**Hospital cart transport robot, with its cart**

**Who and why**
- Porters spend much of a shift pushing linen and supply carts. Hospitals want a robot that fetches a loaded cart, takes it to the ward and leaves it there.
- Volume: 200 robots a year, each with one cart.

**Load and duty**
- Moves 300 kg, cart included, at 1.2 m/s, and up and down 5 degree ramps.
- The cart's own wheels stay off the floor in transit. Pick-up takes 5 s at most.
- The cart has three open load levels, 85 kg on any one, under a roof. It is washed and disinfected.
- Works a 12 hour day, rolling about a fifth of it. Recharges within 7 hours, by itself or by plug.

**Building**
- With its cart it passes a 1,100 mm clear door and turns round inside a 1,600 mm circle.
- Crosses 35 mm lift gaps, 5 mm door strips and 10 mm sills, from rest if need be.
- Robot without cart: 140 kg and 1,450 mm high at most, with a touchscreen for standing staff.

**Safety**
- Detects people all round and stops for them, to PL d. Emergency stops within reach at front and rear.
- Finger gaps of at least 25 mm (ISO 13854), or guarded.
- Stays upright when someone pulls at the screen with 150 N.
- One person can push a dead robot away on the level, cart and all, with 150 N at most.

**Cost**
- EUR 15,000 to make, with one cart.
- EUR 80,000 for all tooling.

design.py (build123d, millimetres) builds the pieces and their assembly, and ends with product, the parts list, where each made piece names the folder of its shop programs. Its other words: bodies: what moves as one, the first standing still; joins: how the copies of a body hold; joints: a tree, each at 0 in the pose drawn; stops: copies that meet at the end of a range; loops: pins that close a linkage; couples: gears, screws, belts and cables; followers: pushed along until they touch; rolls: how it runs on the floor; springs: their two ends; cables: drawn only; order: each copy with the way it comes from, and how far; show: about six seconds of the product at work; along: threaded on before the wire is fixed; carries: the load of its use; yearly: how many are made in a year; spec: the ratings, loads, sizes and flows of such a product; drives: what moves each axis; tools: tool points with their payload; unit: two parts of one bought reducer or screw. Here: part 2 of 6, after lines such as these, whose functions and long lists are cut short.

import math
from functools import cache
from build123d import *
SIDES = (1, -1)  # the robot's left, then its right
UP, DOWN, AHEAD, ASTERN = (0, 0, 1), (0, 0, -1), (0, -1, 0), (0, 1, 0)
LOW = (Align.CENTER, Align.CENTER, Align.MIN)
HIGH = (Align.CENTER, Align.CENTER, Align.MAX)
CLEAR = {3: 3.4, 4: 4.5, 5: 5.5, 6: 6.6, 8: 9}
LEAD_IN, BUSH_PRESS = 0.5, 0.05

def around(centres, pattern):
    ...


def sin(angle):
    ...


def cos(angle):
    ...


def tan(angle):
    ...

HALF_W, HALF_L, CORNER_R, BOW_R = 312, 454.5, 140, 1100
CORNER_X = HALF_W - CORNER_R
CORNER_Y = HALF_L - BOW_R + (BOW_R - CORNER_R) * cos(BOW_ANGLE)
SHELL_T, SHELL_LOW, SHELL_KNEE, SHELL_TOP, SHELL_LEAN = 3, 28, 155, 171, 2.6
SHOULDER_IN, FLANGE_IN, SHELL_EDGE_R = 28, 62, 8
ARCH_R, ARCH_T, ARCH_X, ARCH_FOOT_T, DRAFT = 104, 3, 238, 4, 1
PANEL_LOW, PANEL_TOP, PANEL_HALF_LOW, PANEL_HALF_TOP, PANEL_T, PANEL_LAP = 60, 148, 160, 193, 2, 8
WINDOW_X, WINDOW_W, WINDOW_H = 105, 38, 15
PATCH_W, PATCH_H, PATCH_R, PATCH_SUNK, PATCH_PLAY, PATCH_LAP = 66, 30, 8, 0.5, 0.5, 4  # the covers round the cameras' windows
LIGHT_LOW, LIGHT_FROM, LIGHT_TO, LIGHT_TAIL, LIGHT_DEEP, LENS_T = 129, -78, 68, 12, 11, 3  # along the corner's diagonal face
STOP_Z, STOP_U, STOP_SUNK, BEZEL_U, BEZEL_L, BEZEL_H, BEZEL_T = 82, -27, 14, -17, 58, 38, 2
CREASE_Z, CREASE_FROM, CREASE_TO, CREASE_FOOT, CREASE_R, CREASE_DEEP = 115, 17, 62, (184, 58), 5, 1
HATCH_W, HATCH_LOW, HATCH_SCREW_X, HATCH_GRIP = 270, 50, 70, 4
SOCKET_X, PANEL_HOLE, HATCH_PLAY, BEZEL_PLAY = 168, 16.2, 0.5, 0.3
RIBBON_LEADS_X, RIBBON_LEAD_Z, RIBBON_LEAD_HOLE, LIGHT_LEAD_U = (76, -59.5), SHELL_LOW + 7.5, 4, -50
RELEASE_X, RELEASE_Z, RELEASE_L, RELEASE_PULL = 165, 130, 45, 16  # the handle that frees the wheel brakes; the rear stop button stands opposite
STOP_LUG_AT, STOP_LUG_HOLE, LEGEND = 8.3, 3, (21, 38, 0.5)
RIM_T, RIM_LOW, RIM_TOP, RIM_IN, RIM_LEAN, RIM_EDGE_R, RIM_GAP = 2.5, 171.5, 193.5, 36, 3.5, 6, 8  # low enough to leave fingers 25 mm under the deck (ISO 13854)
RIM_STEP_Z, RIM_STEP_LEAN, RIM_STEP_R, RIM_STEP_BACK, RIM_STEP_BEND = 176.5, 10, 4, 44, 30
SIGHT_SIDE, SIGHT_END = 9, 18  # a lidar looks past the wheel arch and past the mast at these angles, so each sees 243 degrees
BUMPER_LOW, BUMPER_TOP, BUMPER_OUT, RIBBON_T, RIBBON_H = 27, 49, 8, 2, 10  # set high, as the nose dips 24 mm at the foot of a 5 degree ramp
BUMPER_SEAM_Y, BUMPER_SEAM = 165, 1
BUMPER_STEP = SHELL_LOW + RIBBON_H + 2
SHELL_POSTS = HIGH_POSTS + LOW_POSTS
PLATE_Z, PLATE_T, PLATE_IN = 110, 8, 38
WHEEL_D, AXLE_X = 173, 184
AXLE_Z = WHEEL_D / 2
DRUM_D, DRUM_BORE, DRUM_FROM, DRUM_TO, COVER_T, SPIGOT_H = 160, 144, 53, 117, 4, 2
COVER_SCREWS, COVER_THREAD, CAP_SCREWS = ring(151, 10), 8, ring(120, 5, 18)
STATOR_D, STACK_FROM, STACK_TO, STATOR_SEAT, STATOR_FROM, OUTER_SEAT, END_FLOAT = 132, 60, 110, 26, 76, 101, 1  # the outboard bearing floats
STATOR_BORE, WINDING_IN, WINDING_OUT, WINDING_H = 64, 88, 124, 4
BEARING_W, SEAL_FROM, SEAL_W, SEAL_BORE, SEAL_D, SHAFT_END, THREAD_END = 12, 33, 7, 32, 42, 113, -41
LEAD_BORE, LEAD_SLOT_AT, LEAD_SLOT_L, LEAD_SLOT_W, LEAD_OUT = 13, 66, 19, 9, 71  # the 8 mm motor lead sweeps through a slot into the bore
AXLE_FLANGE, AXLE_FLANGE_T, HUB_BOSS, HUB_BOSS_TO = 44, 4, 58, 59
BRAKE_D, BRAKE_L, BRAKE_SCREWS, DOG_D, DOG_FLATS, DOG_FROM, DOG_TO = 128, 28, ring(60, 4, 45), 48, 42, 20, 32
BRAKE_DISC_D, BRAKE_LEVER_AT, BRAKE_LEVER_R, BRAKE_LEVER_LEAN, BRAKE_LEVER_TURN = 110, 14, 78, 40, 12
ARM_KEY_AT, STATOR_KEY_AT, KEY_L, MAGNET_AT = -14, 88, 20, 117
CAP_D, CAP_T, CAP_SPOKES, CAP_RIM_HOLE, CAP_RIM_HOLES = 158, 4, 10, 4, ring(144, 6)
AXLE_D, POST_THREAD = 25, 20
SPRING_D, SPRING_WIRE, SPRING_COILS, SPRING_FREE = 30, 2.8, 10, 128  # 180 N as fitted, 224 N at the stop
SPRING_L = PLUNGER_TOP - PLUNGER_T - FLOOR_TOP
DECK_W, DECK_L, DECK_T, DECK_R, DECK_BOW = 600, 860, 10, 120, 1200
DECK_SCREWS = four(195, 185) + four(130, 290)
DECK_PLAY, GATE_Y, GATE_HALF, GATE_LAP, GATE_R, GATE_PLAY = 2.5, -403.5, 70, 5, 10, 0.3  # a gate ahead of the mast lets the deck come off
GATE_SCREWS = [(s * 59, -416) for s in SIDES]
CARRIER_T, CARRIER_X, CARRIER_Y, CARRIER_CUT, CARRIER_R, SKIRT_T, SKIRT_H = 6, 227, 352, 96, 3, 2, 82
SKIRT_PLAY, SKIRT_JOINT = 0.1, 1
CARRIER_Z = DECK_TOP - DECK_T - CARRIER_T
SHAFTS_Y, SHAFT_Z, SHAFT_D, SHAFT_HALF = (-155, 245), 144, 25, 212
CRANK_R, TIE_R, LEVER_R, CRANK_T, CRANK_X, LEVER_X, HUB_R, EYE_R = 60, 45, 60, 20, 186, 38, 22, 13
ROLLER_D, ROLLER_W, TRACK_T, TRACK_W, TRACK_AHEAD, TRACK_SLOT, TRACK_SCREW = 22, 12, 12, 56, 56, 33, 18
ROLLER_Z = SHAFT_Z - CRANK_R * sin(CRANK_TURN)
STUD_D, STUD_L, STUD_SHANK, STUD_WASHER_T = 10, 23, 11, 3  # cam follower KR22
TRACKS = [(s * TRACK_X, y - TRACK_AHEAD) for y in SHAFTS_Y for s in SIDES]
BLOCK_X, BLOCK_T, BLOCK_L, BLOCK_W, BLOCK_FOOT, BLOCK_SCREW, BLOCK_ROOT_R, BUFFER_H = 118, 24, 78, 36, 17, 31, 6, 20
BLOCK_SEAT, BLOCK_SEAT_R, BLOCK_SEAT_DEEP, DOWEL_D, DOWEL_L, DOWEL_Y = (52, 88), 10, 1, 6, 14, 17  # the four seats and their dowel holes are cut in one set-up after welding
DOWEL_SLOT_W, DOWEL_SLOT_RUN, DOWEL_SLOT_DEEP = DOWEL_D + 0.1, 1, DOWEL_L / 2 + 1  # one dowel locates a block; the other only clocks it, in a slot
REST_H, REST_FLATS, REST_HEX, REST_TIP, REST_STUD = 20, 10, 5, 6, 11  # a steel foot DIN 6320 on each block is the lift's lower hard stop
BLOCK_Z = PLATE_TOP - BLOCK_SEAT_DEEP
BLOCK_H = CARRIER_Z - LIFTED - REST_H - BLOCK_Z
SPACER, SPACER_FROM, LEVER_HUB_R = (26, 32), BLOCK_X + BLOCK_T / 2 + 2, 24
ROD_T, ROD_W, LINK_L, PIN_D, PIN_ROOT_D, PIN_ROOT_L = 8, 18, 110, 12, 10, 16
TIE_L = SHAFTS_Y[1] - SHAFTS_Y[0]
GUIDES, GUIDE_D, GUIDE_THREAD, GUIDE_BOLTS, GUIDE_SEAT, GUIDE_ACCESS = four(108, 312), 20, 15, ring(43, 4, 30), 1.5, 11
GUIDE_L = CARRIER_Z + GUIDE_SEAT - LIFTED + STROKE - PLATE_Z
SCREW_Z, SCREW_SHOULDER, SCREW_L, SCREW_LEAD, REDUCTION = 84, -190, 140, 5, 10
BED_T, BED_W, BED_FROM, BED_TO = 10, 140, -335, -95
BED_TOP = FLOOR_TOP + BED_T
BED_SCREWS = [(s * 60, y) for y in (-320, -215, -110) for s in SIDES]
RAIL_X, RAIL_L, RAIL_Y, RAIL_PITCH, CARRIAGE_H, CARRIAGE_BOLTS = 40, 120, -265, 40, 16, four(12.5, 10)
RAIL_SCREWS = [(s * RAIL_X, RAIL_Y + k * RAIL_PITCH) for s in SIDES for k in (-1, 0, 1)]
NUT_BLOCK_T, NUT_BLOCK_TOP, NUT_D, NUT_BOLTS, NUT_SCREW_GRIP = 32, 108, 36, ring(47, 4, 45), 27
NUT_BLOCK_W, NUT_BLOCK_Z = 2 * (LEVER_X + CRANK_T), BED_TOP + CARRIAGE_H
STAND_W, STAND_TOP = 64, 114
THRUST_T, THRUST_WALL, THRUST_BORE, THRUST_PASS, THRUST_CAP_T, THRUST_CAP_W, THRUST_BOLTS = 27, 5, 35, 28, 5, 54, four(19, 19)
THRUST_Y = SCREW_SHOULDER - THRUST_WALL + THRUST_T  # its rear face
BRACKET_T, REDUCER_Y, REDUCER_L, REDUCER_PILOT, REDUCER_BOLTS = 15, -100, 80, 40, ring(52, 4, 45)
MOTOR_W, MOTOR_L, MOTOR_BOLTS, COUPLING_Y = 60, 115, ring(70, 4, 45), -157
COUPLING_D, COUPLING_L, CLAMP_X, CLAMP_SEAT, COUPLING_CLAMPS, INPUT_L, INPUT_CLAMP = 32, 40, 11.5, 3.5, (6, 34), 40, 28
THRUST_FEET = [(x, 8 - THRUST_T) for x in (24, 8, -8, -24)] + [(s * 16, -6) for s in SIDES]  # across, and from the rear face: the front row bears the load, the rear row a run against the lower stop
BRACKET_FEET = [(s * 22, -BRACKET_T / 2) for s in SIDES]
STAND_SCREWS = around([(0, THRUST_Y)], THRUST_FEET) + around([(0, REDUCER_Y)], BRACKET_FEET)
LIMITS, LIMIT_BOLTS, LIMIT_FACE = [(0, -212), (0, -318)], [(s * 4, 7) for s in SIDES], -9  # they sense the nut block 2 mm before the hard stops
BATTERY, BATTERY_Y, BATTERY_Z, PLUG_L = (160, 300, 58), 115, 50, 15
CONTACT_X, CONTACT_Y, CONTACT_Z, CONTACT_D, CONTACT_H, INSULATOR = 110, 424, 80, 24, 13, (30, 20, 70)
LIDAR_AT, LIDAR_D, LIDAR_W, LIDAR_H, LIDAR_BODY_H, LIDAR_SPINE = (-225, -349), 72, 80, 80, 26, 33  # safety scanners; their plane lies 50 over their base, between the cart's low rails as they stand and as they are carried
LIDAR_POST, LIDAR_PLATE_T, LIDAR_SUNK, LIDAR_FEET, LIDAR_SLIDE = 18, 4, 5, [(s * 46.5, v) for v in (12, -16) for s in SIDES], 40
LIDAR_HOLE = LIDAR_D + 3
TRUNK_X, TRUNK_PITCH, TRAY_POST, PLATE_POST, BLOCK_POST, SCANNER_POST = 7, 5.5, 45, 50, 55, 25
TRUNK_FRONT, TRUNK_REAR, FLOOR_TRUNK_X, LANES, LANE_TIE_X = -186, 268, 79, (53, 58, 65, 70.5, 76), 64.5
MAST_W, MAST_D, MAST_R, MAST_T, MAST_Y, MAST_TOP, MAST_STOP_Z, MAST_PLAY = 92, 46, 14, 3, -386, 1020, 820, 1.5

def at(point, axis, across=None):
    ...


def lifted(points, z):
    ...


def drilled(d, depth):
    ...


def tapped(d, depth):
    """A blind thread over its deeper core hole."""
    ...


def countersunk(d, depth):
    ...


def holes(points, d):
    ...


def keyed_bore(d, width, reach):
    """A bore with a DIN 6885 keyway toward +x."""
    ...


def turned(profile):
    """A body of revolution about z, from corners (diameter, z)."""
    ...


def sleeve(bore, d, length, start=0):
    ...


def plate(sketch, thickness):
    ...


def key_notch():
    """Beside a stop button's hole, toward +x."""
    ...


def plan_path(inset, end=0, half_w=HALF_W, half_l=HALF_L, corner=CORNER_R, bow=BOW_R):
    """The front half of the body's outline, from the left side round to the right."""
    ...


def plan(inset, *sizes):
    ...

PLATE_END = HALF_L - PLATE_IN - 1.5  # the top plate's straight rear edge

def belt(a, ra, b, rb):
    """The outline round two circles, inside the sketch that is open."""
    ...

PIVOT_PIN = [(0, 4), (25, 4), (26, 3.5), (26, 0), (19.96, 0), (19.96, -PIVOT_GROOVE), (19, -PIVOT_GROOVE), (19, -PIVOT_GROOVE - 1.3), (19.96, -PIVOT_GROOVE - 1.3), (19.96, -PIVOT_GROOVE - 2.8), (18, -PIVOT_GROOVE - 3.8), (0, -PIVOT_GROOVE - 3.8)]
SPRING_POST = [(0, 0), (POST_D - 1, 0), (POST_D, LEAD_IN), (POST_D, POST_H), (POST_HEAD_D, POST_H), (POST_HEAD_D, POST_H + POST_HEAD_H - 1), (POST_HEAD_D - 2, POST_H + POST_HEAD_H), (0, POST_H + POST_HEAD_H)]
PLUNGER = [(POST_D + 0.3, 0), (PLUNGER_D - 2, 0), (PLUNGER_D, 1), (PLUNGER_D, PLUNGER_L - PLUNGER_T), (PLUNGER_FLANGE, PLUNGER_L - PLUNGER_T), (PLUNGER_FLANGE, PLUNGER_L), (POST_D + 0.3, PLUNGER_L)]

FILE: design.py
# Both bearings slide on to the fixed shaft. The nut clamps collar, inboard inner ring, spacer and arm together.
WHEEL_SHAFT = [(LEAD_BORE, THREAD_END), (22, THREAD_END), (24, THREAD_END + 1), (24, -30.5), (21.7, -30.5), (21.7, -27.5), (24, -27.5), (AXLE_D - 0.02, -27), (AXLE_D - 0.02, DRUM_FROM), (31, DRUM_FROM), (31, STATOR_FROM),
               (STATOR_SEAT + 0.03, STATOR_FROM), (STATOR_SEAT + 0.03, OUTER_SEAT - END_FLOAT - LEAD_IN), (STATOR_SEAT - 1, OUTER_SEAT - END_FLOAT), (19.98, OUTER_SEAT - END_FLOAT), (19.98, SHAFT_END - LEAD_IN), (19, SHAFT_END), (LEAD_BORE, SHAFT_END)]
AXLE_SPACER = [(AXLE_D + 0.05, 0), (AXLE_FLANGE, 0), (AXLE_FLANGE, AXLE_FLANGE_T), (SEAL_BORE - 0.05, AXLE_FLANGE_T), (SEAL_BORE - 0.05, DRUM_FROM - BEARING_W - 1.5), (SEAL_BORE - 1, DRUM_FROM - BEARING_W), (AXLE_D + 0.05, DRUM_FROM - BEARING_W)]
WHEEL_KEYS = [(ARM_KEY_AT, KEY_L, 8.5), (STATOR_KEY_AT, KEY_L, 9)]  # place, length, the keyway's floor from the axis
WHEEL_DRUM = [(DRUM_BORE + 1, DRUM_FROM), (DRUM_D - 1, DRUM_FROM), (DRUM_D, DRUM_FROM + LEAD_IN), (DRUM_D, DRUM_TO - LEAD_IN), (DRUM_D - 1, DRUM_TO), (DRUM_BORE + 1, DRUM_TO), (DRUM_BORE, DRUM_TO - LEAD_IN), (DRUM_BORE, DRUM_TO - 4), (DRUM_BORE - 4, DRUM_TO - 4),
              (DRUM_BORE - 4, STACK_TO), (DRUM_BORE, STACK_TO), (DRUM_BORE, DRUM_FROM + LEAD_IN)]
SPIGOT_D = DRUM_BORE - 0.1
INNER_COVER = [(SEAL_BORE + 2, DOG_FROM), (DOG_D - 1, DOG_FROM), (DOG_D, DOG_FROM + LEAD_IN), (DOG_D, DOG_TO), (HUB_BOSS, DOG_TO), (64, DRUM_FROM - COVER_T), (DRUM_D, DRUM_FROM - COVER_T), (DRUM_D, DRUM_FROM), (SPIGOT_D, DRUM_FROM),
               (SPIGOT_D, DRUM_FROM + SPIGOT_H - LEAD_IN), (SPIGOT_D - 1, DRUM_FROM + SPIGOT_H), (HUB_BOSS, DRUM_FROM + SPIGOT_H), (HUB_BOSS, HUB_BOSS_TO), (48, HUB_BOSS_TO), (46.98, HUB_BOSS_TO - LEAD_IN),
               (46.98, DRUM_FROM + 1.85), (49.5, DRUM_FROM + 1.85), (49.5, DRUM_FROM), (46.98, DRUM_FROM), (46.98, DRUM_FROM - BEARING_W), (SEAL_D + 1, DRUM_FROM - BEARING_W), (SEAL_D, SEAL_FROM + SEAL_W), (SEAL_D, SEAL_FROM), (SEAL_BORE + 2, SEAL_FROM)]
OUTER_COVER = [(43, OUTER_SEAT), (54, OUTER_SEAT), (54, DRUM_TO - SPIGOT_H), (SPIGOT_D - 1, DRUM_TO - SPIGOT_H), (SPIGOT_D, DRUM_TO - SPIGOT_H + LEAD_IN), (SPIGOT_D, DRUM_TO), (DRUM_D, DRUM_TO), (DRUM_D, DRUM_TO + COVER_T), (0, DRUM_TO + COVER_T),
               (0, MAGNET_AT + 2.5), (6.1, MAGNET_AT + 2.5), (6.1, MAGNET_AT), (32, MAGNET_AT), (32, SHAFT_END), (41.98, SHAFT_END), (41.98, OUTER_SEAT + LEAD_IN)]


def make_pivot_pin():
    return turned(PIVOT_PIN)


def make_spring_post():
    blank = turned(SPRING_POST)
    with BuildPart() as post:
        add(blank)
        with Locations(at((0, 0, 0), DOWN)):
            tapped(6, POST_THREAD)
    return post.part


def make_spring_plunger():
    return turned(PLUNGER)


def make_wheel_spring():
    return sleeve(SPRING_D - 2 * SPRING_WIRE, SPRING_D, SPRING_L)


def make_wheel_shaft():
    blank = turned(WHEEL_SHAFT)
    with BuildPart() as shaft:
        add(blank)
        for z, length, floor in WHEEL_KEYS:
            with BuildSketch(Plane.YZ.offset(floor)):
                with Locations((0, z)):
                    SlotOverall(length, SHAFT_KEY, rotation=90)
            extrude(amount=SHAFT_KEY, mode=Mode.SUBTRACT)
        with BuildSketch(Plane.YZ):  # the stator's lead enters the bore here
            with Locations((0, LEAD_SLOT_AT)):
                SlotOverall(LEAD_SLOT_L, LEAD_SLOT_W, rotation=90)
        extrude(amount=AXLE_D, mode=Mode.SUBTRACT)
    return shaft.part


def make_axle_spacer():
    return turned(AXLE_SPACER)


def make_wheel_drum():
    blank = turned(WHEEL_DRUM)
    with BuildPart() as drum:
        add(blank)
        with Locations(*[at((x, y, z), way) for x, y in COVER_SCREWS for z, way in ((DRUM_FROM, DOWN), (DRUM_TO, UP))]):
            tapped(3, COVER_THREAD)
    return drum.part


def make_inner_cover():
    blank = turned(INNER_COVER)
    with BuildPart() as cover:
        add(blank)
        with Locations(*[(0, s * (DOG_FLATS / 2 + 5), DOG_FROM) for s in SIDES]):  # the flats drive the brake disc
            Box(DOG_D, 10, DOG_TO - DOG_FROM, align=LOW, mode=Mode.SUBTRACT)
        with Locations(*[at((x, y, DRUM_FROM - COVER_T), DOWN) for x, y in COVER_SCREWS]):
            countersunk(3, COVER_T)
    return cover.part


def make_outer_cover():
    blank = turned(OUTER_COVER)
    with BuildPart() as cover:
        add(blank)
        with Locations(*lifted(COVER_SCREWS, DRUM_TO + COVER_T)):
            countersunk(3, COVER_T)
        with Locations(*lifted(CAP_SCREWS, DRUM_TO + COVER_T)):
            drilled(3, COVER_T + SPIGOT_H)
    return cover.part


def make_tyre():
    blank = sleeve(DRUM_D, WHEEL_D, DRUM_TO - DRUM_FROM - 2, DRUM_FROM + 1)
    with BuildPart() as tyre:
        add(blank)
        fillet(tyre.edges().filter_by(GeomType.CIRCLE).group_by(SortBy.RADIUS)[-1], 6)
    return tyre.part


def make_hub_cap():
    blank = turned([(0, 0), (CAP_D, 0), (CAP_D, CAP_T - 1.5), (CAP_D - 3, CAP_T), (138, CAP_T), (135, CAP_T - 1.5), (104, CAP_T - 1.5), (98, CAP_T + 0.5), (0, CAP_T + 0.5)])
    with BuildPart() as cap:
        add(blank)
        with BuildSketch(Plane.XY.offset(CAP_T - 1.5)):
            with PolarLocations(28, CAP_SPOKES):
                SlotOverall(30, 6)
        extrude(amount=CAP_T, mode=Mode.SUBTRACT)
        with Locations(*lifted(CAP_SCREWS, CAP_T)):
            drilled(CLEAR[3], CAP_T)
        with Locations(*lifted(CAP_RIM_HOLES, CAP_T)):
            drilled(CAP_RIM_HOLE, CAP_T)
    return cap.part


def make_stator():
    with BuildPart() as stator:
        with BuildSketch(Plane.XY.offset(STACK_FROM)):
            Circle(STATOR_D / 2)
            Circle(STATOR_BORE / 2, mode=Mode.SUBTRACT)
            with PolarLocations(STATOR_D / 2, 27):
                Rectangle(5, 2.5, mode=Mode.SUBTRACT)
        extrude(amount=STACK_TO - STACK_FROM)
        with BuildSketch(Plane.XY.offset(STACK_FROM - WINDING_H)):  # end windings
            Circle(WINDING_OUT / 2)
            Circle(WINDING_IN / 2, mode=Mode.SUBTRACT)
        extrude(amount=STACK_TO - STACK_FROM + 2 * WINDING_H)
        with BuildSketch(Plane.XY.offset(STATOR_FROM)):  # hub
            Circle(STATOR_BORE / 2 + 1)
            keyed_bore(STATOR_SEAT, 8, 16.3)
        extrude(amount=OUTER_SEAT - STATOR_FROM - 2)
    return stator.part


def make_rotor():
    with BuildPart() as rotor:
        with BuildSketch(Plane.XY.offset(STACK_FROM)):
            Circle(DRUM_BORE / 2 - 0.03)
            Circle(STATOR_D / 2 + 0.6, mode=Mode.SUBTRACT)
            with PolarLocations(STATOR_D / 2, 30):  # gaps between the magnets
                Rectangle(6, 1.5, mode=Mode.SUBTRACT)
        extrude(amount=STACK_TO - STACK_FROM)
    return rotor.part


def make_brake_body():
    blank = turned([(AXLE_FLANGE + 2, 0), (BRAKE_D, 0), (BRAKE_D, BRAKE_L), (DOG_D + 2, BRAKE_L), (DOG_D + 2, BRAKE_L - 2), (BRAKE_DISC_D + 1, BRAKE_L - 2), (BRAKE_DISC_D + 1, DOG_FROM - 1), (AXLE_FLANGE + 2, DOG_FROM - 1)])
    groove = sleeve(BRAKE_D - 6, BRAKE_D + 0.4, 4.2, BRAKE_LEVER_AT - 2.1)
    with BuildPart() as body:
        add(blank)
        with Locations((BRAKE_LEVER_R - 5, 0, BRAKE_LEVER_AT)):  # the Bowden cable's abutment
            Box(22, 4, 14)
        with Locations(at((BRAKE_LEVER_R, 2, BRAKE_LEVER_AT), ASTERN)):
            drilled(5, 4)
        add(groove, mode=Mode.SUBTRACT)
        with Locations(*[at((x, y, 0), DOWN) for x, y in BRAKE_SCREWS]):
            drilled(5, 10)
    return body.part


def make_brake_lever():
    """A cam ring that lifts the armature off the disc."""
    with BuildPart() as lever:
        with BuildSketch(Plane.XY.offset(BRAKE_LEVER_AT)):
            Circle(BRAKE_D / 2)
            Rectangle(BRAKE_LEVER_R + 6, 10, align=(Align.MIN, Align.CENTER))
            Circle(BRAKE_D / 2 - 2.95, mode=Mode.SUBTRACT)
        extrude(amount=2, both=True)
    return lever.part


def make_brake_disc():
    with BuildPart() as disc:
        with BuildSketch(Plane.XY.offset(DOG_FROM - 0.8)):
            Circle(DOG_D / 2 + 0.1)
            Rectangle(2 * DOG_D, DOG_FLATS + 0.2, mode=Mode.INTERSECT)
        bore = extrude(amount=BRAKE_L, mode=Mode.PRIVATE)
        with Locations((0, 0, DOG_FROM - 0.8)):
            Cylinder(BRAKE_DISC_D / 2, BRAKE_L - DOG_FROM - 1.4, align=LOW)
        add(bore, mode=Mode.SUBTRACT)
    return disc.part


def make_encoder_board():
    with BuildPart() as board:
        Cylinder(9, 1.6, align=LOW)
        Box(5, 5, 3.2, align=LOW)
    return board.part


# ---------------------------------------------------------------- lift linkage
SHAFT_KEY, SHAFT_KEY_FLOOR, HUB_KEYWAY = 8, 8.5, 15.8
CLIP_AT = CRANK_X + CRANK_T + 0.1
HALF_SHAFT = [(24.97, CLIP_AT), (23.9, CLIP_AT), (23.9, CLIP_AT + 1.3), (24.97, CLIP_AT + 1.3), (24.97, SHAFT_HALF - 1), (23, SHAFT_HALF), (0, SHAFT_HALF)]
CROSS_SHAFT = [(d, -z) for d, z in reversed(HALF_SHAFT)] + HALF_SHAFT
CRANK_KEYS, LEVER_KEYS = [s * (CRANK_X + CRANK_T / 2) for s in SIDES], [s * (LEVER_X + CRANK_T / 2) for s in SIDES]
ROD_PIN = [(0, -PIN_ROOT_L), (PIN_ROOT_D - 1, -PIN_ROOT_L), (PIN_ROOT_D + 0.03, 1.5 - PIN_ROOT_L), (PIN_ROOT_D + 0.03, 0), (11.96, 0), (11.96, ROD_T + 1.3), (11.5, ROD_T + 1.3), (11.5, ROD_T + 2.4), (11.96, ROD_T + 2.4), (11.96, ROD_T + 4.5), (11, ROD_T + 5), (0, ROD_T + 5)]


def cross_shaft(keys):
    blank = turned(CROSS_SHAFT)
    with BuildPart() as shaft:
        add(blank)
        with BuildSketch(Plane.YZ.offset(SHAFT_KEY_FLOOR)):
            with Locations(*[(0, z) for z in keys]):
                SlotCenterToCenter(KEY_L, SHAFT_KEY, rotation=90)
        extrude(amount=SHAFT_KEY, mode=Mode.SUBTRACT)
    return shaft.part


def make_front_shaft():
    return cross_shaft(CRANK_KEYS + LEVER_KEYS)


def make_rear_shaft():
    return cross_shaft(CRANK_KEYS)


def bell_crank(outboard):
    """`outboard` is the place on the face from which the cam follower's seat is reamed; behind it lies the thread M10 x 1.25."""
    with BuildPart() as crank:
        with BuildSketch() as flat:
            belt((0, 0), HUB_R, (-CRANK_R, 0), EYE_R)
            belt((0, 0), HUB_R, (0, TIE_R), EYE_R)
            fillet([v for v in flat.vertices() if -30 < v.X < -12 and 12 < v.Y < 30], 10)
            with Locations(Location((0, 0), 90)):
                keyed_bore(SHAFT_D, SHAFT_KEY, HUB_KEYWAY)
            holes([(0, TIE_R)], PIN_ROOT_D)
        extrude(amount=CRANK_T)
        with Locations(outboard):
            bored(STUD_D, CRANK_T)
    return crank.part


def make_bell_crank():
    return bell_crank(at((-CRANK_R, 0, CRANK_T), UP))


def make_right_bell_crank():
    return bell_crank(at((-CRANK_R, 0, 0), DOWN))


def make_lever():
    with BuildPart() as lever:
        with BuildSketch():
            belt((0, 0), LEVER_HUB_R, (0, -LEVER_R), EYE_R)
            with Locations(Location((0, 0), 90)):
                keyed_bore(SHAFT_D, SHAFT_KEY, HUB_KEYWAY)
            holes([(0, -LEVER_R)], PIN_ROOT_D)
        extrude(amount=CRANK_T)
        with Locations(at((0, LEVER_HUB_R, CRANK_T / 2), ASTERN)):
            drilled(6, LEVER_HUB_R - SHAFT_D / 2)  # set screw on the key
    return lever.part


def rod(length):
    with BuildSketch() as flat:
        with Locations((length / 2, 0)):
            Rectangle(length, ROD_W)
        with Locations((0, 0), (length, 0)):
            Circle(EYE_R)
        holes([(0, 0), (length, 0)], PIN_D + 2)
    return plate(flat.sketch, ROD_T)


def make_tie_rod():
    return rod(TIE_L)


def make_link():
    return rod(LINK_L)


def make_rod_pin():
    return turned(ROD_PIN)


def make_shaft_spacer():
    return sleeve(*SPACER, CRANK_X - SPACER_FROM)


def shaft_block_outline():
    with BuildSketch() as flat:
        Rectangle(BLOCK_L, BLOCK_FOOT, align=(Align.CENTER, Align.MIN))
        Rectangle(BLOCK_W, BLOCK_H, align=(Align.CENTER, Align.MIN))
        chamfer(flat.vertices().group_by(Axis.Y)[-1], 6)
        fillet([v for v in flat.vertices() if abs(v.Y - BLOCK_FOOT) < 1 and abs(v.X) < BLOCK_W / 2 + 1], BLOCK_ROOT_R)
    return flat.sketch


def make_dowel():
    return turned([(0, 0), (DOWEL_D - 0.6, 0), (DOWEL_D, 1.2), (DOWEL_D, DOWEL_L - 1.2), (DOWEL_D - 0.6, DOWEL_L), (0, DOWEL_L)])


def make_rest_pad():
    blank = turned([(0, -REST_STUD), (6, -REST_STUD), (6, REST_HEX), (REST_FLATS - 1, REST_HEX), (REST_TIP, REST_H), (0, REST_H)])
    with BuildPart() as pad:
        add(blank)
        with BuildSketch():
            RegularPolygon(REST_FLATS / 2, 6, major_radius=False)
        extrude(amount=REST_HEX)
    return pad.part


def make_shaft_block():
    outline = shaft_block_outline()
    with BuildPart() as block:
        with BuildSketch():
            add(outline)
        extrude(amount=BLOCK_T)
        with Locations((0, SHAFT_Z - BLOCK_Z, BLOCK_T)):
            bored(SHAFT_D + 3, BLOCK_T)
        with Locations(at((-DOWEL_Y, 0, BLOCK_T / 2), AHEAD)):
            bored(DOWEL_D, DOWEL_L / 2 + 3)
        with BuildSketch(Plane.XZ):
            with Locations((DOWEL_Y, BLOCK_T / 2)):
                SlotCenterToCenter(DOWEL_SLOT_RUN, DOWEL_SLOT_W)
        extrude(amount=-DOWEL_SLOT_DEEP, mode=Mode.SUBTRACT)
        chamfer(block.edges(Select.LAST).group_by(Axis.Y)[0], LEAD_IN)
        with Locations(*[at((s * BLOCK_SCREW, BLOCK_FOOT, BLOCK_T / 2), ASTERN) for s in SIDES]):
            drilled(CLEAR[8], BLOCK_FOOT)
        with Locations(at((0, BLOCK_H, BLOCK_T / 2), ASTERN)):
            tapped(6, 12)
    return block.part


TRACK_DROP = CARRIER_Z - ROLLER_Z


def make_cam_track():
    with BuildPart() as track:
        with BuildSketch() as flat:
            Rectangle(TRACK_W, TRACK_DROP + ROLLER_D / 2 + 12, align=(Align.CENTER, Align.MAX))
            fillet(flat.vertices().group_by(Axis.Y)[0], 16)
            with Locations((0, -TRACK_DROP)):
                SlotOverall(TRACK_SLOT, ROLLER_D + 0.1, mode=Mode.SUBTRACT)
        extrude(amount=TRACK_T)
        with Locations(*[at((s * TRACK_SCREW, 0, TRACK_T / 2), ASTERN) for s in SIDES]):
            tapped(6, 12)
    return track.part


def make_cam_follower():
    blank = turned([(0, -STUD_L), (STUD_D, -STUD_L), (STUD_D, 0), (20, 0), (20, 1), (ROLLER_D, 1), (ROLLER_D, ROLLER_W + 1), (0, ROLLER_W + 1)])
    with BuildPart() as follower:
        add(blank)
        with BuildSketch(Plane.XY.offset(ROLLER_W + 1)):
            RegularPolygon(2.5, 6, major_radius=False)
        extrude(amount=-5, mode=Mode.SUBTRACT)
    return follower.part


GUIDE_POST = [(0, 0), (GUIDE_D - 3, 0), (GUIDE_D, 1.5), (GUIDE_D, GUIDE_L - LEAD_IN), (GUIDE_D - 1, GUIDE_L), (0, GUIDE_L)]


def make_guide_post():
    blank = turned(GUIDE_POST)
    with BuildPart() as post:
        add(blank)
        with Locations(at((0, 0, 0), DOWN), (0, 0, GUIDE_L)):
            tapped(6, GUIDE_THREAD)
    return post.part


def make_guide_bush():
    blank = turned([(GUIDE_D + 0.03, 0), (54, 0), (54, 8), (32, 8), (32, 42), (GUIDE_D + 0.03, 42)])
    with BuildPart() as bush:
        add(blank)
        with Locations(*lifted(GUIDE_BOLTS, 8)):
            drilled(CLEAR[5], 8)
    return bush.part


def carrier_outline(out):
    x, y, cut = CARRIER_X + out, CARRIER_Y + out, CARRIER_CUT + out * (2 - math.sqrt(2))
    with BuildSketch() as flat:
        Rectangle(2 * x, 2 * y)
        chamfer(flat.vertices(), cut)
        fillet(flat.vertices(), CARRIER_R + out)
    return flat.sketch


TRACK_SCREWS = around(TRACKS, [(0, -TRACK_SCREW), (0, TRACK_SCREW)])


def make_deck_frame():
    outline = carrier_outline(0)
    with BuildPart() as frame:
        with BuildSketch():
            add(outline)
            for y, w, l in ((45, 350, 340), (-230, 330, 80), (305, 150, 50)):
                with Locations((0, y)):
                    RectangleRounded(w, l, 20, mode=Mode.SUBTRACT)
            holes(DECK_SCREWS, 6)
            holes(around(GUIDES, GUIDE_BOLTS), GUIDE_ACCESS)  # the bushes are screwed down through these, once their posts are in
        extrude(amount=CARRIER_T)
        with Locations(*[at((x, y, 0), DOWN) for x, y in GUIDES]):
            drilled(GUIDE_D + 0.05, GUIDE_SEAT)
        with Locations(*lifted(TRACK_SCREWS + GUIDES, CARRIER_T)):
            countersunk(6, CARRIER_T)
    return frame.part


def make_skirt():
    outer, inner = carrier_outline(SKIRT_T + SKIRT_PLAY), carrier_outline(SKIRT_PLAY)
    with BuildSketch() as flat:
        add(outer)
        add(inner, mode=Mode.SUBTRACT)
        with Locations((0, -SKIRT_JOINT / 2)):
            Rectangle(2 * HALF_W, HALF_L, align=(Align.CENTER, Align.MAX), mode=Mode.INTERSECT)
    return plate(flat.sketch, SKIRT_H)


def mast_outline(out):
    with BuildSketch() as flat:
        RectangleRounded(MAST_W + 2 * out, MAST_D + 2 * out, MAST_R + out)
    return flat.sketch


DECK_SLOT_HALF = MAST_W / 2 + DECK_PLAY


def deck_outline():
    return plan(0, DECK_W / 2, DECK_L / 2, DECK_R, DECK_BOW)

def deck_blank():
    outline = deck_outline()
    with BuildPart() as blank:
        extrude(outline, amount=DECK_T, dir=UP)
        chamfer(blank.edges().group_by(Axis.Z)[-1], 1)
    return blank.part


def open_ahead(half, y, r, length):
    """A recess with round corners, which runs out ahead from y."""
    with BuildSketch() as flat:
        with Locations((0, y)):
            RectangleRounded(2 * half, length, r, align=(Align.CENTER, Align.MAX))
    return flat.sketch


def deck_slot():
    return open_ahead(DECK_SLOT_HALF, MAST_Y + MAST_D / 2 + DECK_PLAY, MAST_R + DECK_PLAY, 110)


def gate_lap(out):
    return open_ahead(GATE_HALF + out, GATE_Y + out, GATE_R + out, GATE_HALF)


def make_deck():
    blank, slot, rebate = deck_blank(), deck_slot(), gate_lap(GATE_PLAY)
    with BuildPart() as deck:
        add(blank)
        extrude(slot, amount=DECK_T, dir=UP, mode=Mode.SUBTRACT)
        extrude(rebate, amount=GATE_LAP, dir=UP, mode=Mode.SUBTRACT)
        with Locations(*lifted(DECK_SCREWS, DECK_T)):
            countersunk(6, DECK_T)
        with Locations(*lifted(GATE_SCREWS, DECK_T)):
            countersunk(4, DECK_T)
    return deck.part


def gate_outline():
    lap, deck, mast = gate_lap(0), deck_outline(), mast_outline(DECK_PLAY)
    with BuildSketch() as flat:
        add(lap)
        add(deck, mode=Mode.INTERSECT)
        with Locations((0, MAST_Y)):
            add(mast, mode=Mode.SUBTRACT)
    return flat.sketch


def gate_ears():
    """Where the gate is thinned, to lie under the deck."""
    width = 30
    with BuildSketch() as flat:
        with Locations(*[(s * (DECK_SLOT_HALF - GATE_PLAY + width / 2), y) for s, (_, y) in zip(SIDES, GATE_SCREWS)]):
            Rectangle(width, 2 * width)
    return flat.sketch


def make_deck_gate():
    blank, outline, ears = deck_blank(), gate_outline(), gate_ears()
    with BuildPart() as gate:
        add(blank)
        extrude(outline, amount=DECK_T, dir=UP, mode=Mode.INTERSECT)
        extrude(Plane.XY.offset(GATE_LAP) * ears, amount=DECK_T, dir=UP, mode=Mode.SUBTRACT)
        with Locations(*lifted(GATE_SCREWS, GATE_LAP)):
            drilled(4, GATE_LAP)
    return gate.part


# ---------------------------------------------------------------- lift drive: z runs astern along the screw, y down
LIMIT_SCREWS = [(x + k * u, y + k * v) for (x, y), k in zip(LIMITS, SIDES) for u, v in LIMIT_BOLTS]


def make_drive_bed():
    with BuildPart() as bed:
        with BuildSketch():
            with Locations((0, (BED_FROM + BED_TO) / 2)):
                RectangleRounded(BED_W, BED_TO - BED_FROM, 6)
            holes(BED_SCREWS, 6)
            holes(RAIL_SCREWS + LIMIT_SCREWS, 3)
        extrude(amount=BED_T)
        with Locations(*[at((x, y, 0), DOWN) for x, y in STAND_SCREWS]):
            countersunk(6, BED_T)
    return bed.part


def stand_outline():
    with BuildSketch() as flat:
        with Locations((0, SCREW_Z - BED_TOP)):
            Rectangle(STAND_W, STAND_TOP - BED_TOP, align=(Align.CENTER, Align.MAX))
    return flat.sketch


def stand_feet(feet):
    return [(x, SCREW_Z - BED_TOP, z) for x, z in feet]


def stand(thickness, feet):
    """A block on the bed, about the screw's axis."""
    outline = stand_outline()
    with BuildPart() as block:
        extrude(outline, amount=thickness, dir=DOWN)
        with Locations(*[at(foot, ASTERN) for foot in stand_feet(feet)]):
            tapped(6, 13)
    return block.part


def bored(d, depth):
    drilled(d, depth)
    Cone(d / 2, d / 2 + LEAD_IN, LEAD_IN, align=HIGH, mode=Mode.SUBTRACT)


THRUST_POST = (TRUNK_X, SCREW_Z - STAND_TOP, TRUNK_FRONT - THRUST_Y)


def make_thrust_block():
    blank = stand(THRUST_T, THRUST_FEET)
    with BuildPart() as block:
        add(blank)
        bored(THRUST_BORE, THRUST_T - THRUST_WALL)
        drilled(THRUST_PASS, THRUST_T)
        with Locations(*THRUST_BOLTS):
            tapped(5, 13)
        with Locations(at(THRUST_POST, AHEAD)):
            tapped(4, 7)
    return block.part


def make_thrust_cap():
    with BuildSketch() as flat:
        RectangleRounded(THRUST_CAP_W, THRUST_CAP_W, 6)
        holes([(0, 0)], THRUST_PASS)
        holes(THRUST_BOLTS, CLEAR[5])
    return plate(flat.sketch, THRUST_CAP_T)


def make_reducer_bracket():
    blank = stand(BRACKET_T, BRACKET_FEET)
    with BuildPart() as bracket:
        add(blank)
        bored(REDUCER_PILOT, BRACKET_T)
        with Locations(*REDUCER_BOLTS):
            drilled(CLEAR[5], BRACKET_T)
    return bracket.part


CARRIAGE_SCREWS = around([(s * RAIL_X, 0) for s in SIDES], CARRIAGE_BOLTS)


def make_nut_block():
    foot, top = SCREW_Z - NUT_BLOCK_Z, SCREW_Z - NUT_BLOCK_TOP
    with BuildPart() as block:
        with Locations((0, foot, 0)):
            Box(NUT_BLOCK_W, foot - top, NUT_BLOCK_T, align=(Align.CENTER, Align.MAX, Align.MAX))
        bored(NUT_D, NUT_BLOCK_T)
        with Locations(*NUT_BOLTS):
            tapped(6, 13)
        with Locations(*[at((x, top, y - NUT_BLOCK_T / 2), AHEAD) for x, y in CARRIAGE_SCREWS]):
            drilled(CLEAR[3], foot - top)
            drilled(6, foot - top - NUT_SCREW_GRIP)
        with Locations(*[at((s * NUT_BLOCK_W / 2, 0, -NUT_BLOCK_T / 2), (s, 0, 0)) for s in SIDES]):
            drilled(PIN_ROOT_D, PIN_ROOT_L + 2)
    return block.part


def make_ball_screw():
    return turned([(0, -SCREW_L), (18, -SCREW_L), (20, 1 - SCREW_L), (20, 0), (15, 0), (15, 32), (11.98, 32), (11.98, 50), (0, 50)])


def make_ball_nut():
    blank = turned([(20.2, -41), (NUT_D - 1.5, -41), (NUT_D - 0.03, -40), (NUT_D - 0.03, 0), (58, 0), (58, 10), (20.2, 10)])
    with BuildPart() as nut:
        add(blank)
        Box(60, 44, 100, mode=Mode.INTERSECT)
        with Locations(*lifted(NUT_BOLTS, 10)):
            drilled(CLEAR[6], 10)
    return nut.part


def clamp_screw(z):
    return at((CLAMP_X, -CLAMP_SEAT, z), AHEAD)


def slit_collar(z):
    """The slit of a clamping hub, and the seat of the screw across it."""
    with Locations((0, 0, z)):
        Box(COUPLING_D, 1.5, 13, align=(Align.MIN, Align.CENTER, Align.CENTER), mode=Mode.SUBTRACT)
    with Locations(clamp_screw(z)):
        Cylinder(3.7, 12, align=LOW, mode=Mode.SUBTRACT)
        drilled(CLEAR[4], CLAMP_SEAT)
        drilled(4, 20)


def make_coupling():
    blank = turned([(12, 0), (COUPLING_D, 0), (COUPLING_D, 12), (29, 12), (29, 28), (COUPLING_D, 28), (COUPLING_D, COUPLING_L), (14, COUPLING_L), (14, 21), (10, 21), (10, 19), (12, 19)])
    with BuildPart() as coupling:
        add(blank)
        for z in COUPLING_CLAMPS:
            slit_collar(z)
    return coupling.part


def make_reducer_case():
    with BuildPart() as case:
        Cylinder(MOTOR_W / 2, REDUCER_L - 25, align=LOW)
        Cylinder(REDUCER_PILOT / 2 - 0.02, 3, align=HIGH)
        with BuildSketch(Plane.XY.offset(REDUCER_L - 25)):
            RectangleRounded(MOTOR_W, MOTOR_W, 4)
        extrude(amount=25)
        Hole(8.55)
        with Locations((0, 0, REDUCER_L)):
            drilled(50, 4)
            drilled(35.5, 19)
            drilled(26.1, INPUT_L)
        with Locations(clamp_screw(REDUCER_L - INPUT_L + INPUT_CLAMP)):  # for the key
            Cylinder(4, MOTOR_W, align=LOW, mode=Mode.SUBTRACT)
        with Locations(*lifted(MOTOR_BOLTS, REDUCER_L)):
            drilled(4, 10)
        with Locations(*[at((x, y, 0), DOWN) for x, y in REDUCER_BOLTS]):
            drilled(5, 11)
    return case.part


def make_reducer_output():
    return turned([(0, -35), (13.98, -35), (13.98, -4), (17, -4), (17, REDUCER_L - INPUT_L), (0, REDUCER_L - INPUT_L)])


def make_reducer_input():
    blank = turned([(0, 0.2), (26, 0.2), (26, 22), (COUPLING_D, 22), (COUPLING_D, 34), (14, 34), (14, 8), (0, 8)])
    with BuildPart() as hub:
        add(blank)
        slit_collar(INPUT_CLAMP)
    return hub.part


def make_motor_case():
    with BuildPart() as case:
        with BuildSketch():
            RectangleRounded(MOTOR_W, MOTOR_W, 4)
            holes(MOTOR_BOLTS, CLEAR[4])
        extrude(amount=7)
        with BuildSketch() as body:
            Rectangle(MOTOR_W, MOTOR_W)
            chamfer(body.vertices(), 17)
        extrude(amount=MOTOR_L)
        Cylinder(24.98, 3, align=HIGH)
        with Locations((0, 0, MOTOR_L - 15)):
            drilled(14.1, MOTOR_L)
        with Locations((0, 0, 60)):
            drilled(31, 50)
    return case.part


def make_motor_rotor():
    return turned([(0, -30), (13.98, -30), (13.98, 10.2), (30, 10.2), (30, 59.8), (13.98, 59.8), (13.98, MOTOR_L - 16), (0, MOTOR_L - 16)])


def make_profile_rail():
    with BuildPart() as rail:
        Box(15, RAIL_L, 10, align=LOW)
        with Locations(*[(s * 7.5, 0, 6.5) for s in SIDES]):  # ball tracks
            Box(2.4, RAIL_L, 2.4, mode=Mode.SUBTRACT)
        with Locations(*[(0, k * RAIL_PITCH, 10) for k in (-1, 0, 1)]):
            drilled(3.5, 10)
            drilled(6, 4.5)
    return rail.part


def make_carriage():
    with BuildPart() as carriage:
        with Locations((0, 0, 4)):
            Box(32, 42, CARRIAGE_H - 4, align=LOW)
        Box(15.1, 42, 10.05, align=LOW, mode=Mode.SUBTRACT)
        with Locations(*[(s * 7.5, 0, 6.5) for s in SIDES]):
            Box(2.3, 42, 2.3)
        with Locations(*lifted(CARRIAGE_BOLTS, CARRIAGE_H)):
            drilled(3, 4)
    return carriage.part


def make_limit_switch():
    with BuildPart() as switch:
        Box(16, 28, 15, align=LOW)
        with Locations(*lifted(LIMIT_BOLTS, 15)):
            drilled(CLEAR[3], 15)
            drilled(6, 5)
        with Locations((0, LIMIT_FACE, 15)):  # sensing face
            drilled(8, 0.2)
    return switch.part


# ---------------------------------------------------------------- shells and what sits in them
CORNER = Plane((CORNER_X, -CORNER_Y, 0), x_dir=(1, 1, 0), z_dir=(1, -1, 0))  # faces the front left corner's diagonal
FRONT = Plane.XZ


def wall_inset(z):
    return (z - SHELL_LOW) * tan(SHELL_LEAN)


def swept_body(corners, radius, wall, low, core=80):
    """The front half of a cover, filled: its side line (inset, z) runs round the plan, `wall` further in."""
    top = corners[-1][1]
    with BuildSketch() as side:
        Polygon(*[(HALF_W - inset, z) for inset, z in corners], (0, top), (0, corners[0][1]), align=None)
        if wall:
            offset(amount=-wall, kind=Kind.INTERSECTION)
        fillet([v for v in side.vertices() if v.X > CORNER_X and v.Y > low], radius - wall)
        with Locations((HALF_W - core, low)):
            Rectangle(2 * core, 2 * top, align=(Align.MIN, Align.MIN), mode=Mode.INTERSECT)
    path, middle = plan_path(0), plan(core)
    with BuildPart() as body:
        sweep(FRONT * side.sketch, path=path)
        with BuildSketch(Plane.XY.offset(low)):
            add(middle)
            Rectangle(2 * HALF_W, HALF_L, align=(Align.CENTER, Align.MAX), mode=Mode.INTERSECT)
        extrude(amount=top - wall - low, dir=UP)
    return body.part


@cache
def shell_body(wall, low=SHELL_LOW):
    return swept_body([(wall_inset(-100), -100), (wall_inset(SHELL_KNEE), SHELL_KNEE), (SHOULDER_IN, SHELL_TOP)], SHELL_EDGE_R, wall, low)


def arch_outline(r):
    with BuildSketch() as flat:
        with BuildLine():
            foot, knee = (r / cos(DRAFT) + AXLE_Z * tan(DRAFT), 0), (r * cos(DRAFT), AXLE_Z + r * sin(DRAFT))
            Polyline(knee, foot, (-foot[0], 0), (-knee[0], knee[1]))
            ThreePointArc(knee, (0, AXLE_Z + r), (-knee[0], knee[1]))
        make_face()
    return flat.sketch


def light_outline(start, out=0):
    with BuildSketch() as flat:
        Polygon((start, LIGHT_LOW), (LIGHT_TO, LIGHT_LOW), (LIGHT_TO + LIGHT_TAIL, PANEL_TOP), (start, PANEL_TOP), align=None)
        fillet([v for v in flat.vertices() if v.X > 0], 2.5)
        if out:
            offset(amount=out, kind=Kind.INTERSECTION)
    return flat.sketch


def light_slot(start):
    blank = light_outline(start)
    with BuildSketch() as flat:
        add(blank)
        fillet([v for v in flat.vertices() if v.X < 0], 2.5)
    return flat.sketch


def bezel_outline(out):
    with BuildSketch() as flat:
        with Locations((BEZEL_U, STOP_Z)):
            SlotOverall(BEZEL_L + 2 * out, BEZEL_H + 2 * out)
    return flat.sketch


def panel_opening():
    with BuildSketch() as flat:
        half = [(PANEL_HALF_LOW, PANEL_LOW), (PANEL_HALF_TOP, LIGHT_LOW), (PANEL_HALF_TOP, PANEL_TOP)]
        Polygon(*half, *[(-x, z) for x, z in reversed(half)], align=None)
        fillet(flat.vertices().group_by(Axis.Y)[0], 14)
        fillet(flat.vertices().group_by(Axis.Y)[-1], 3.5)
    return flat.sketch


def hatch_outline(out):
    with BuildSketch() as flat:
        with Locations((0, (HATCH_LOW + PANEL_TOP) / 2)):
            RectangleRounded(HATCH_W + 2 * out, PANEL_TOP - HATCH_LOW + 2 * out, 10 + out)
    return flat.sketch


def on_wall(x, z, out=0):
    """A place on the bowed front wall, with its z looking outward."""
    r = BOW_R - wall_inset(z)
    way = Vector(x / r * cos(SHELL_LEAN), -math.sqrt(1 - (x / r) ** 2) * cos(SHELL_LEAN), sin(SHELL_LEAN))
    return at(Vector(x, BOW_R - HALF_L - math.sqrt(r * r - x * x), z) + way * out, way)


CREASE_ARC_R = CORNER_R - wall_inset(CREASE_Z) + CREASE_R - CREASE_DEEP


def crease_line():
    """The centres of the crease's round: its foot, and the two ends of its arc about the corner."""
    foot = on_wall(*CREASE_FOOT, CREASE_R - CREASE_DEEP).position
    return [foot] + [Vector(CORNER_X + CREASE_ARC_R * sin(a), -CORNER_Y - CREASE_ARC_R * cos(a), CREASE_Z) for a in (CREASE_FROM, CREASE_TO)]


def lidar_slot():
    """Long enough for the shell to be drawn off its buttons' depth, and then lifted over the scanner."""
    with BuildSketch() as flat:
        with Locations((LIDAR_AT[0], LIDAR_AT[1] + LIDAR_SLIDE / 2)):
            SlotCenterToCenter(LIDAR_SLIDE, LIDAR_HOLE, rotation=90)
    return flat.sketch


def shell(opening, light_from, lead_x):
    outside, inside, top, arch = shell_body(0), shell_body(SHELL_T, 0), plan(FLANGE_IN), arch_outline(ARCH_R)
    slot, notch = light_slot(light_from), lidar_slot()
    with BuildPart() as cover:
        add(outside)
        add(inside, mode=Mode.SUBTRACT)
        extrude(top, amount=2 * SHELL_TOP, dir=UP, mode=Mode.SUBTRACT)
        extrude(Plane.YZ * arch, amount=2 * HALF_W, both=True, mode=Mode.SUBTRACT)
        extrude(FRONT * opening, amount=2 * HALF_L, dir=AHEAD, mode=Mode.SUBTRACT)
        light = extrude(CORNER * slot, amount=2 * CORNER_R, dir=CORNER.z_dir, mode=Mode.PRIVATE)
        add([light, light.mirror(Plane.YZ)], mode=Mode.SUBTRACT)
        with Locations(*lifted(SHELL_POSTS, SHELL_TOP)):
            drilled(6, SHELL_T)
        extrude(notch, amount=2 * SHELL_TOP, dir=UP, mode=Mode.SUBTRACT)
        with Locations(at((lead_x, -HALF_L, RIBBON_LEAD_Z), AHEAD)):
            drilled(RIBBON_LEAD_HOLE, 10)
    return cover.part


FRONT_LIGHT_FROM, REAR_LIGHT_FROM = LIGHT_FROM - 12, LIGHT_FROM - 3


def mast_notch():
    mast = mast_outline(MAST_PLAY)
    with BuildSketch() as flat:
        with Locations((0, MAST_Y)):
            add(mast)
            Rectangle(MAST_W + 2 * MAST_PLAY, 60, align=(Align.CENTER, Align.MIN))
    return flat.sketch


def make_front_shell():
    blank, oval, notch = shell(panel_opening(), FRONT_LIGHT_FROM, RIBBON_LEADS_X[0]), bezel_outline(BEZEL_PLAY), mast_notch()
    foot, knee, end = crease_line()
    with BuildPart() as crease:
        with BuildSketch(Plane(knee, z_dir=(cos(CREASE_FROM), sin(CREASE_FROM), 0))):
            Circle(CREASE_R)
        revolve(axis=Axis((CORNER_X, -CORNER_Y, 0), UP), revolution_arc=CREASE_TO - CREASE_FROM)
        with Locations(at(foot, knee - foot)):
            Cylinder(CREASE_R, (knee - foot).length, align=LOW)
        with Locations(foot, knee, end):
            Sphere(CREASE_R + 0.05)
    with BuildPart() as cover:
        add(blank)
        extrude(notch, amount=2 * SHELL_TOP, dir=UP, mode=Mode.SUBTRACT)
        seat = extrude(CORNER * oval, amount=2 * CORNER_R, dir=CORNER.z_dir, mode=Mode.PRIVATE)
        for cut in (seat, crease.part):
            add([cut, cut.mirror(Plane.YZ)], mode=Mode.SUBTRACT)
    return cover.part


REAR_FITTINGS = [(SOCKET_X, STOP_Z), (-SOCKET_X, STOP_Z), (RELEASE_X, RELEASE_Z), (-RELEASE_X, RELEASE_Z)]  # main switch, charge socket, brake release, stop button
REAR_STOP_LUG = on_wall(*REAR_FITTINGS[3]) * Pos(STOP_LUG_AT, 0)


def make_rear_shell():
    blank = shell(hatch_outline(HATCH_PLAY), REAR_LIGHT_FROM, RIBBON_LEADS_X[1])
    with BuildPart() as cover:
        add(blank)
        with Locations(*[on_wall(x, z, 1) for x, z in REAR_FITTINGS]):
            drilled(PANEL_HOLE, SHELL_T + 2)
        with Locations(REAR_STOP_LUG * Pos(0, 0, 1)):
            drilled(STOP_LUG_HOLE, SHELL_T + 2)
    return cover.part


PANEL_MID = (PANEL_LOW + PANEL_TOP) / 2
PANEL_R = round(BOW_R - wall_inset(PANEL_MID) - SHELL_T - 0.15, 2)


def front_panel_outline():
    """Seen from the front, about the panel's middle; it laps behind the shell's opening."""
    low, top = PANEL_LOW - PANEL_LAP - PANEL_MID, PANEL_TOP + 2.5 - PANEL_MID
    half = [(PANEL_HALF_LOW + PANEL_LAP - 3, low), (PANEL_HALF_TOP - 0.3, LIGHT_LOW - 18 - PANEL_MID), (PANEL_HALF_TOP - 0.3, top)]
    return half + [(-x, z) for x, z in reversed(half)]


WINDOW_V = PANEL_TOP - WINDOW_H / 2 - 1 - PANEL_MID


def patch_outline(out):
    """A camera cover, about the panel's middle height; it runs up behind the shell's edge."""
    with BuildSketch() as flat:
        with Locations((0, PANEL_TOP - PATCH_H - out - PANEL_MID)):
            RectangleRounded(PATCH_W + 2 * out, 2 * PATCH_H, PATCH_R + out, align=(Align.CENTER, Align.MIN))
    return flat.sketch


def panel_wall(near, far):
    """What lies between two depths under the panel's face."""
    with BuildPart() as wall:
        with BuildSketch(FRONT):
            with Locations((0, -PANEL_R)):
                Circle(PANEL_R - near)
                Circle(PANEL_R - far, mode=Mode.SUBTRACT)
        extrude(amount=100, both=True)
    return wall.part


def make_front_panel():
    notch, wall = patch_outline(PATCH_PLAY), panel_wall(0, PANEL_T)
    with BuildPart() as panel:
        with BuildSketch():
            Polygon(*front_panel_outline(), align=None)
            with Locations(*[(s * WINDOW_X, 0) for s in SIDES]):
                add(notch, mode=Mode.SUBTRACT)
        extrude(amount=30, both=True)
        add(wall, mode=Mode.INTERSECT)
    return panel.part


def make_camera_cover():
    """It lies a little sunk in the panel, and its flange is bonded behind it."""
    layers = [(patch_outline(0), panel_wall(PATCH_SUNK, PANEL_T + 1)), (patch_outline(PATCH_LAP), panel_wall(PANEL_T + 0.05, PANEL_T + 1.5))]
    with BuildPart() as cover:
        for outline, wall in layers:
            add(extrude(outline, amount=10, both=True, mode=Mode.PRIVATE) & wall)
        split(bisect_by=FRONT.offset(PANEL_MID - PANEL_TOP - 2.5))
        with BuildSketch():
            with Locations((0, WINDOW_V)):
                RectangleRounded(WINDOW_W, WINDOW_H, 4)
        extrude(amount=10, both=True, mode=Mode.SUBTRACT)
    return cover.part


HATCH_BOSSES = [(s * HATCH_SCREW_X, PLATE_Z + PLATE_T / 2) for s in SIDES]


def screw_wells(places, d, depth):
    """The drafted hollows in which screw heads sit."""
    well = turned([(0, 0), (d, 0), (d + 2 * depth * tan(DRAFT), depth), (0, depth)])
    return [place * well for place in places]


def hatch_wells():
    return screw_wells([at((x, -PLATE_END - HATCH_GRIP, z), AHEAD) for x, z in HATCH_BOSSES], 8, 60)


def make_rear_hatch():
    """Drawn ahead, like the rear shell, and turned round with it."""
    outside, inside, outline, wells = shell_body(0), shell_body(SHELL_T, 0), hatch_outline(0), hatch_wells()
    with BuildPart() as hatch:
        extrude(FRONT * outline, amount=2 * HALF_L, dir=AHEAD)
        add(inside, mode=Mode.SUBTRACT)
        with Locations(*[at((x, -PLATE_END, z), AHEAD) for x, z in HATCH_BOSSES]):
            Cone(6.5, 6.5 + 60 * tan(DRAFT), 60, align=LOW)
        with BuildSketch(FRONT.offset(BATTERY_Y + BATTERY[1] + 0.3)):  # ribs that keep the battery in
            with Locations(*[(x, STOP_Z - 4) for x, _ in HATCH_BOSSES]):
                Rectangle(1.8, 46)
        extrude(amount=60, taper=-DRAFT / 2 - 0.1)
        add(outside, mode=Mode.INTERSECT)
        with BuildSketch(FRONT):
            with Locations(*[(s * CONTACT_X, CONTACT_Z) for s in SIDES]):
                Circle(CONTACT_D / 2 + 1)
            with Locations(*HATCH_BOSSES):
                Circle(CLEAR[4] / 2)
            with Locations((0, 132)):  # vents
                with GridLocations(9, 0, 21, 1):
                    SlotOverall(16, 3.5, rotation=90)
        extrude(amount=2 * HALF_L, mode=Mode.SUBTRACT)
        add(wells, mode=Mode.SUBTRACT)
    return hatch.part


def corner_wall(near, far, low=60, top=PANEL_TOP + 3, start=0, sweep_angle=90):
    """What lies between two depths under the shell's face at the front left corner."""
    with BuildPart() as wall:
        with BuildSketch(Plane((CORNER_X, -CORNER_Y, 0), x_dir=(sin(start), -cos(start), 0), z_dir=(-cos(start), -sin(start), 0))):
            Polygon(*[(CORNER_R - wall_inset(z) - depth, z) for depth, z in ((far, low), (near, low), (near, top), (far, top))], align=None)
        revolve(axis=Axis((CORNER_X, -CORNER_Y, 0), UP), revolution_arc=sweep_angle)
    return wall.part


def corner_patch(outline, near, far):
    wall = corner_wall(near, far, low=50)
    with BuildPart() as patch:
        extrude(CORNER * outline, amount=2 * CORNER_R, dir=CORNER.z_dir)
        add(wall, mode=Mode.INTERSECT)
    return patch.part


def lens_outline(out):
    with BuildSketch() as flat:
        Polygon((LIGHT_FROM + 4, LIGHT_LOW + 2), (LIGHT_TO - 10, LIGHT_LOW + 2), (LIGHT_TO - 1, PANEL_TOP - 2), (LIGHT_FROM + 4, PANEL_TOP - 2), align=None)
        offset(amount=out, kind=Kind.INTERSECTION)
    return flat.sketch


@cache
def light_housing():
    with BuildSketch() as lip:
        with Locations((-2, (LIGHT_LOW + PANEL_TOP) / 2 - 2)):
            Rectangle(172, PANEL_TOP - LIGHT_LOW + 8)
    face, flange = corner_patch(light_outline(FRONT_LIGHT_FROM, -0.4), 0, LIGHT_DEEP), corner_patch(lip.sketch, SHELL_T + 0.15, SHELL_T + 3)
    rebate, channel = corner_patch(lens_outline(0.2), -1, LENS_T + 0.1), corner_patch(lens_outline(-1.5), -1, LIGHT_DEEP - 3)
    with BuildPart() as housing:
        add([face, flange])
        add([rebate, channel], mode=Mode.SUBTRACT)
        split(bisect_by=Plane.YZ.offset(PANEL_HALF_TOP + 0.3))
        with Locations(CORNER.location * Pos(LIGHT_LEAD_U, (LIGHT_LOW + PANEL_TOP) / 2, CORNER_R)):
            drilled(5, CORNER_R)
    return housing.part


def make_left_light_housing():
    return light_housing()


def make_right_light_housing():
    return mirror(light_housing(), Plane.YZ)


def make_left_light_lens():
    return corner_patch(lens_outline(-0.05), 0, LENS_T)


def make_right_light_lens():
    return mirror(make_left_light_lens(), Plane.YZ)


def make_led_strip():
    return corner_wall(LIGHT_DEEP - 4.8, LIGHT_DEEP - 3.05, LIGHT_LOW + 5, PANEL_TOP - 5, 22, 46)


STOP_SEAT = round(math.sqrt((CORNER_R - wall_inset(STOP_Z)) ** 2 - STOP_U**2) - STOP_SUNK)


@cache
def make_left_bezel():
    cup, room, flange, outside = bezel_outline(0), bezel_outline(-BEZEL_T), corner_patch(bezel_outline(4), SHELL_T + 0.15, SHELL_T + 2.5), corner_wall(0, 60, low=50)
    seat, notch = CORNER.location * Location((STOP_U, STOP_Z, STOP_SEAT), (0, 0, 90)), key_notch()
    with BuildPart() as bezel:
        extrude(CORNER.offset(STOP_SEAT - MAST_T) * cup, amount=40, dir=CORNER.z_dir)
        add(outside, mode=Mode.INTERSECT)
        add(flange)
        extrude(CORNER.offset(STOP_SEAT) * room, amount=40, dir=CORNER.z_dir, mode=Mode.SUBTRACT)
        with Locations(seat):
            drilled(PANEL_HOLE + 0.2, 10)
        extrude(seat * notch, amount=-10, mode=Mode.SUBTRACT)
    return bezel.part


def make_right_bezel():
    return mirror(make_left_bezel(), Plane.YZ)


def along_plan(section):
    """A section (x across, y up), run round the front from arch to arch."""
    path = plan_path(0, ARCH_R)
    with BuildPart() as run:
        sweep(FRONT.offset(ARCH_R) * section, path=path)
    return run.part


def wall_x(z, out):
    return (HALF_W - wall_inset(z) + out, z)


def bumper_section():
    step = BUMPER_STEP
    with BuildSketch() as section:
        Polygon(wall_x(BUMPER_LOW, RIBBON_T + 0.4), (HALF_W + BUMPER_OUT, BUMPER_LOW), (HALF_W + BUMPER_OUT - 0.6, BUMPER_TOP), wall_x(BUMPER_TOP, 0.15), wall_x(step, 0.15), wall_x(step, RIBBON_T + 0.4), align=None)
        fillet([v for v in section.vertices() if v.X > HALF_W + 5 and v.Y > step], 5)
        fillet([v for v in section.vertices() if v.X > HALF_W + 5 and v.Y < SHELL_LOW], 4)
    return section.sketch


def make_bumper():
    blank = along_plan(bumper_section())
    with BuildPart() as bumper:
        add(blank)
        with Locations(*[(s * (HALF_W + BUMPER_OUT), -BUMPER_SEAM_Y, 0) for s in SIDES]):
            Box(3 * BUMPER_SEAM, BUMPER_SEAM, BUMPER_TOP, align=LOW, mode=Mode.SUBTRACT)
    return bumper.part


def make_ribbon_switch():
    with BuildSketch() as section:
        low, top = SHELL_LOW + 0.5, SHELL_LOW + 0.5 + RIBBON_H
        Polygon(wall_x(low, 0.15), wall_x(low, RIBBON_T + 0.15), wall_x(top, RIBBON_T + 0.15), wall_x(top, 0.15), align=None)
    return along_plan(section.sketch)


def rim_riser(wall):
    """What may stand higher than the lidar's window: all that lies behind its two last lines of sight."""
    foot, lidar = 30, Vector(*LIDAR_AT)
    side, end = Vector(-sin(SIGHT_SIDE), cos(SIGHT_SIDE)), Vector(cos(SIGHT_END), -sin(SIGHT_END))
    corners = [lidar + side * RIM_STEP_BACK / cos(45 + SIGHT_SIDE), lidar + end * RIM_STEP_BACK / cos(45 + SIGHT_END), lidar + end * 2 * HALF_W, (HALF_L, HALF_W), lidar + side * 2 * HALF_W]
    out = foot * tan(RIM_STEP_LEAN) - wall / cos(RIM_STEP_LEAN)
    with BuildPart() as riser:
        with BuildSketch(Plane.XY.offset(RIM_STEP_Z - foot)) as flat:
            Polygon(*corners, align=None)
            offset(amount=out, kind=Kind.INTERSECTION)
            fillet(flat.vertices(), RIM_STEP_BEND + out)
        extrude(amount=RIM_TOP - wall - RIM_STEP_Z + foot, taper=RIM_STEP_LEAN)
        fillet(riser.edges().group_by(Axis.Z)[-1], RIM_STEP_R - wall)
    return riser.part
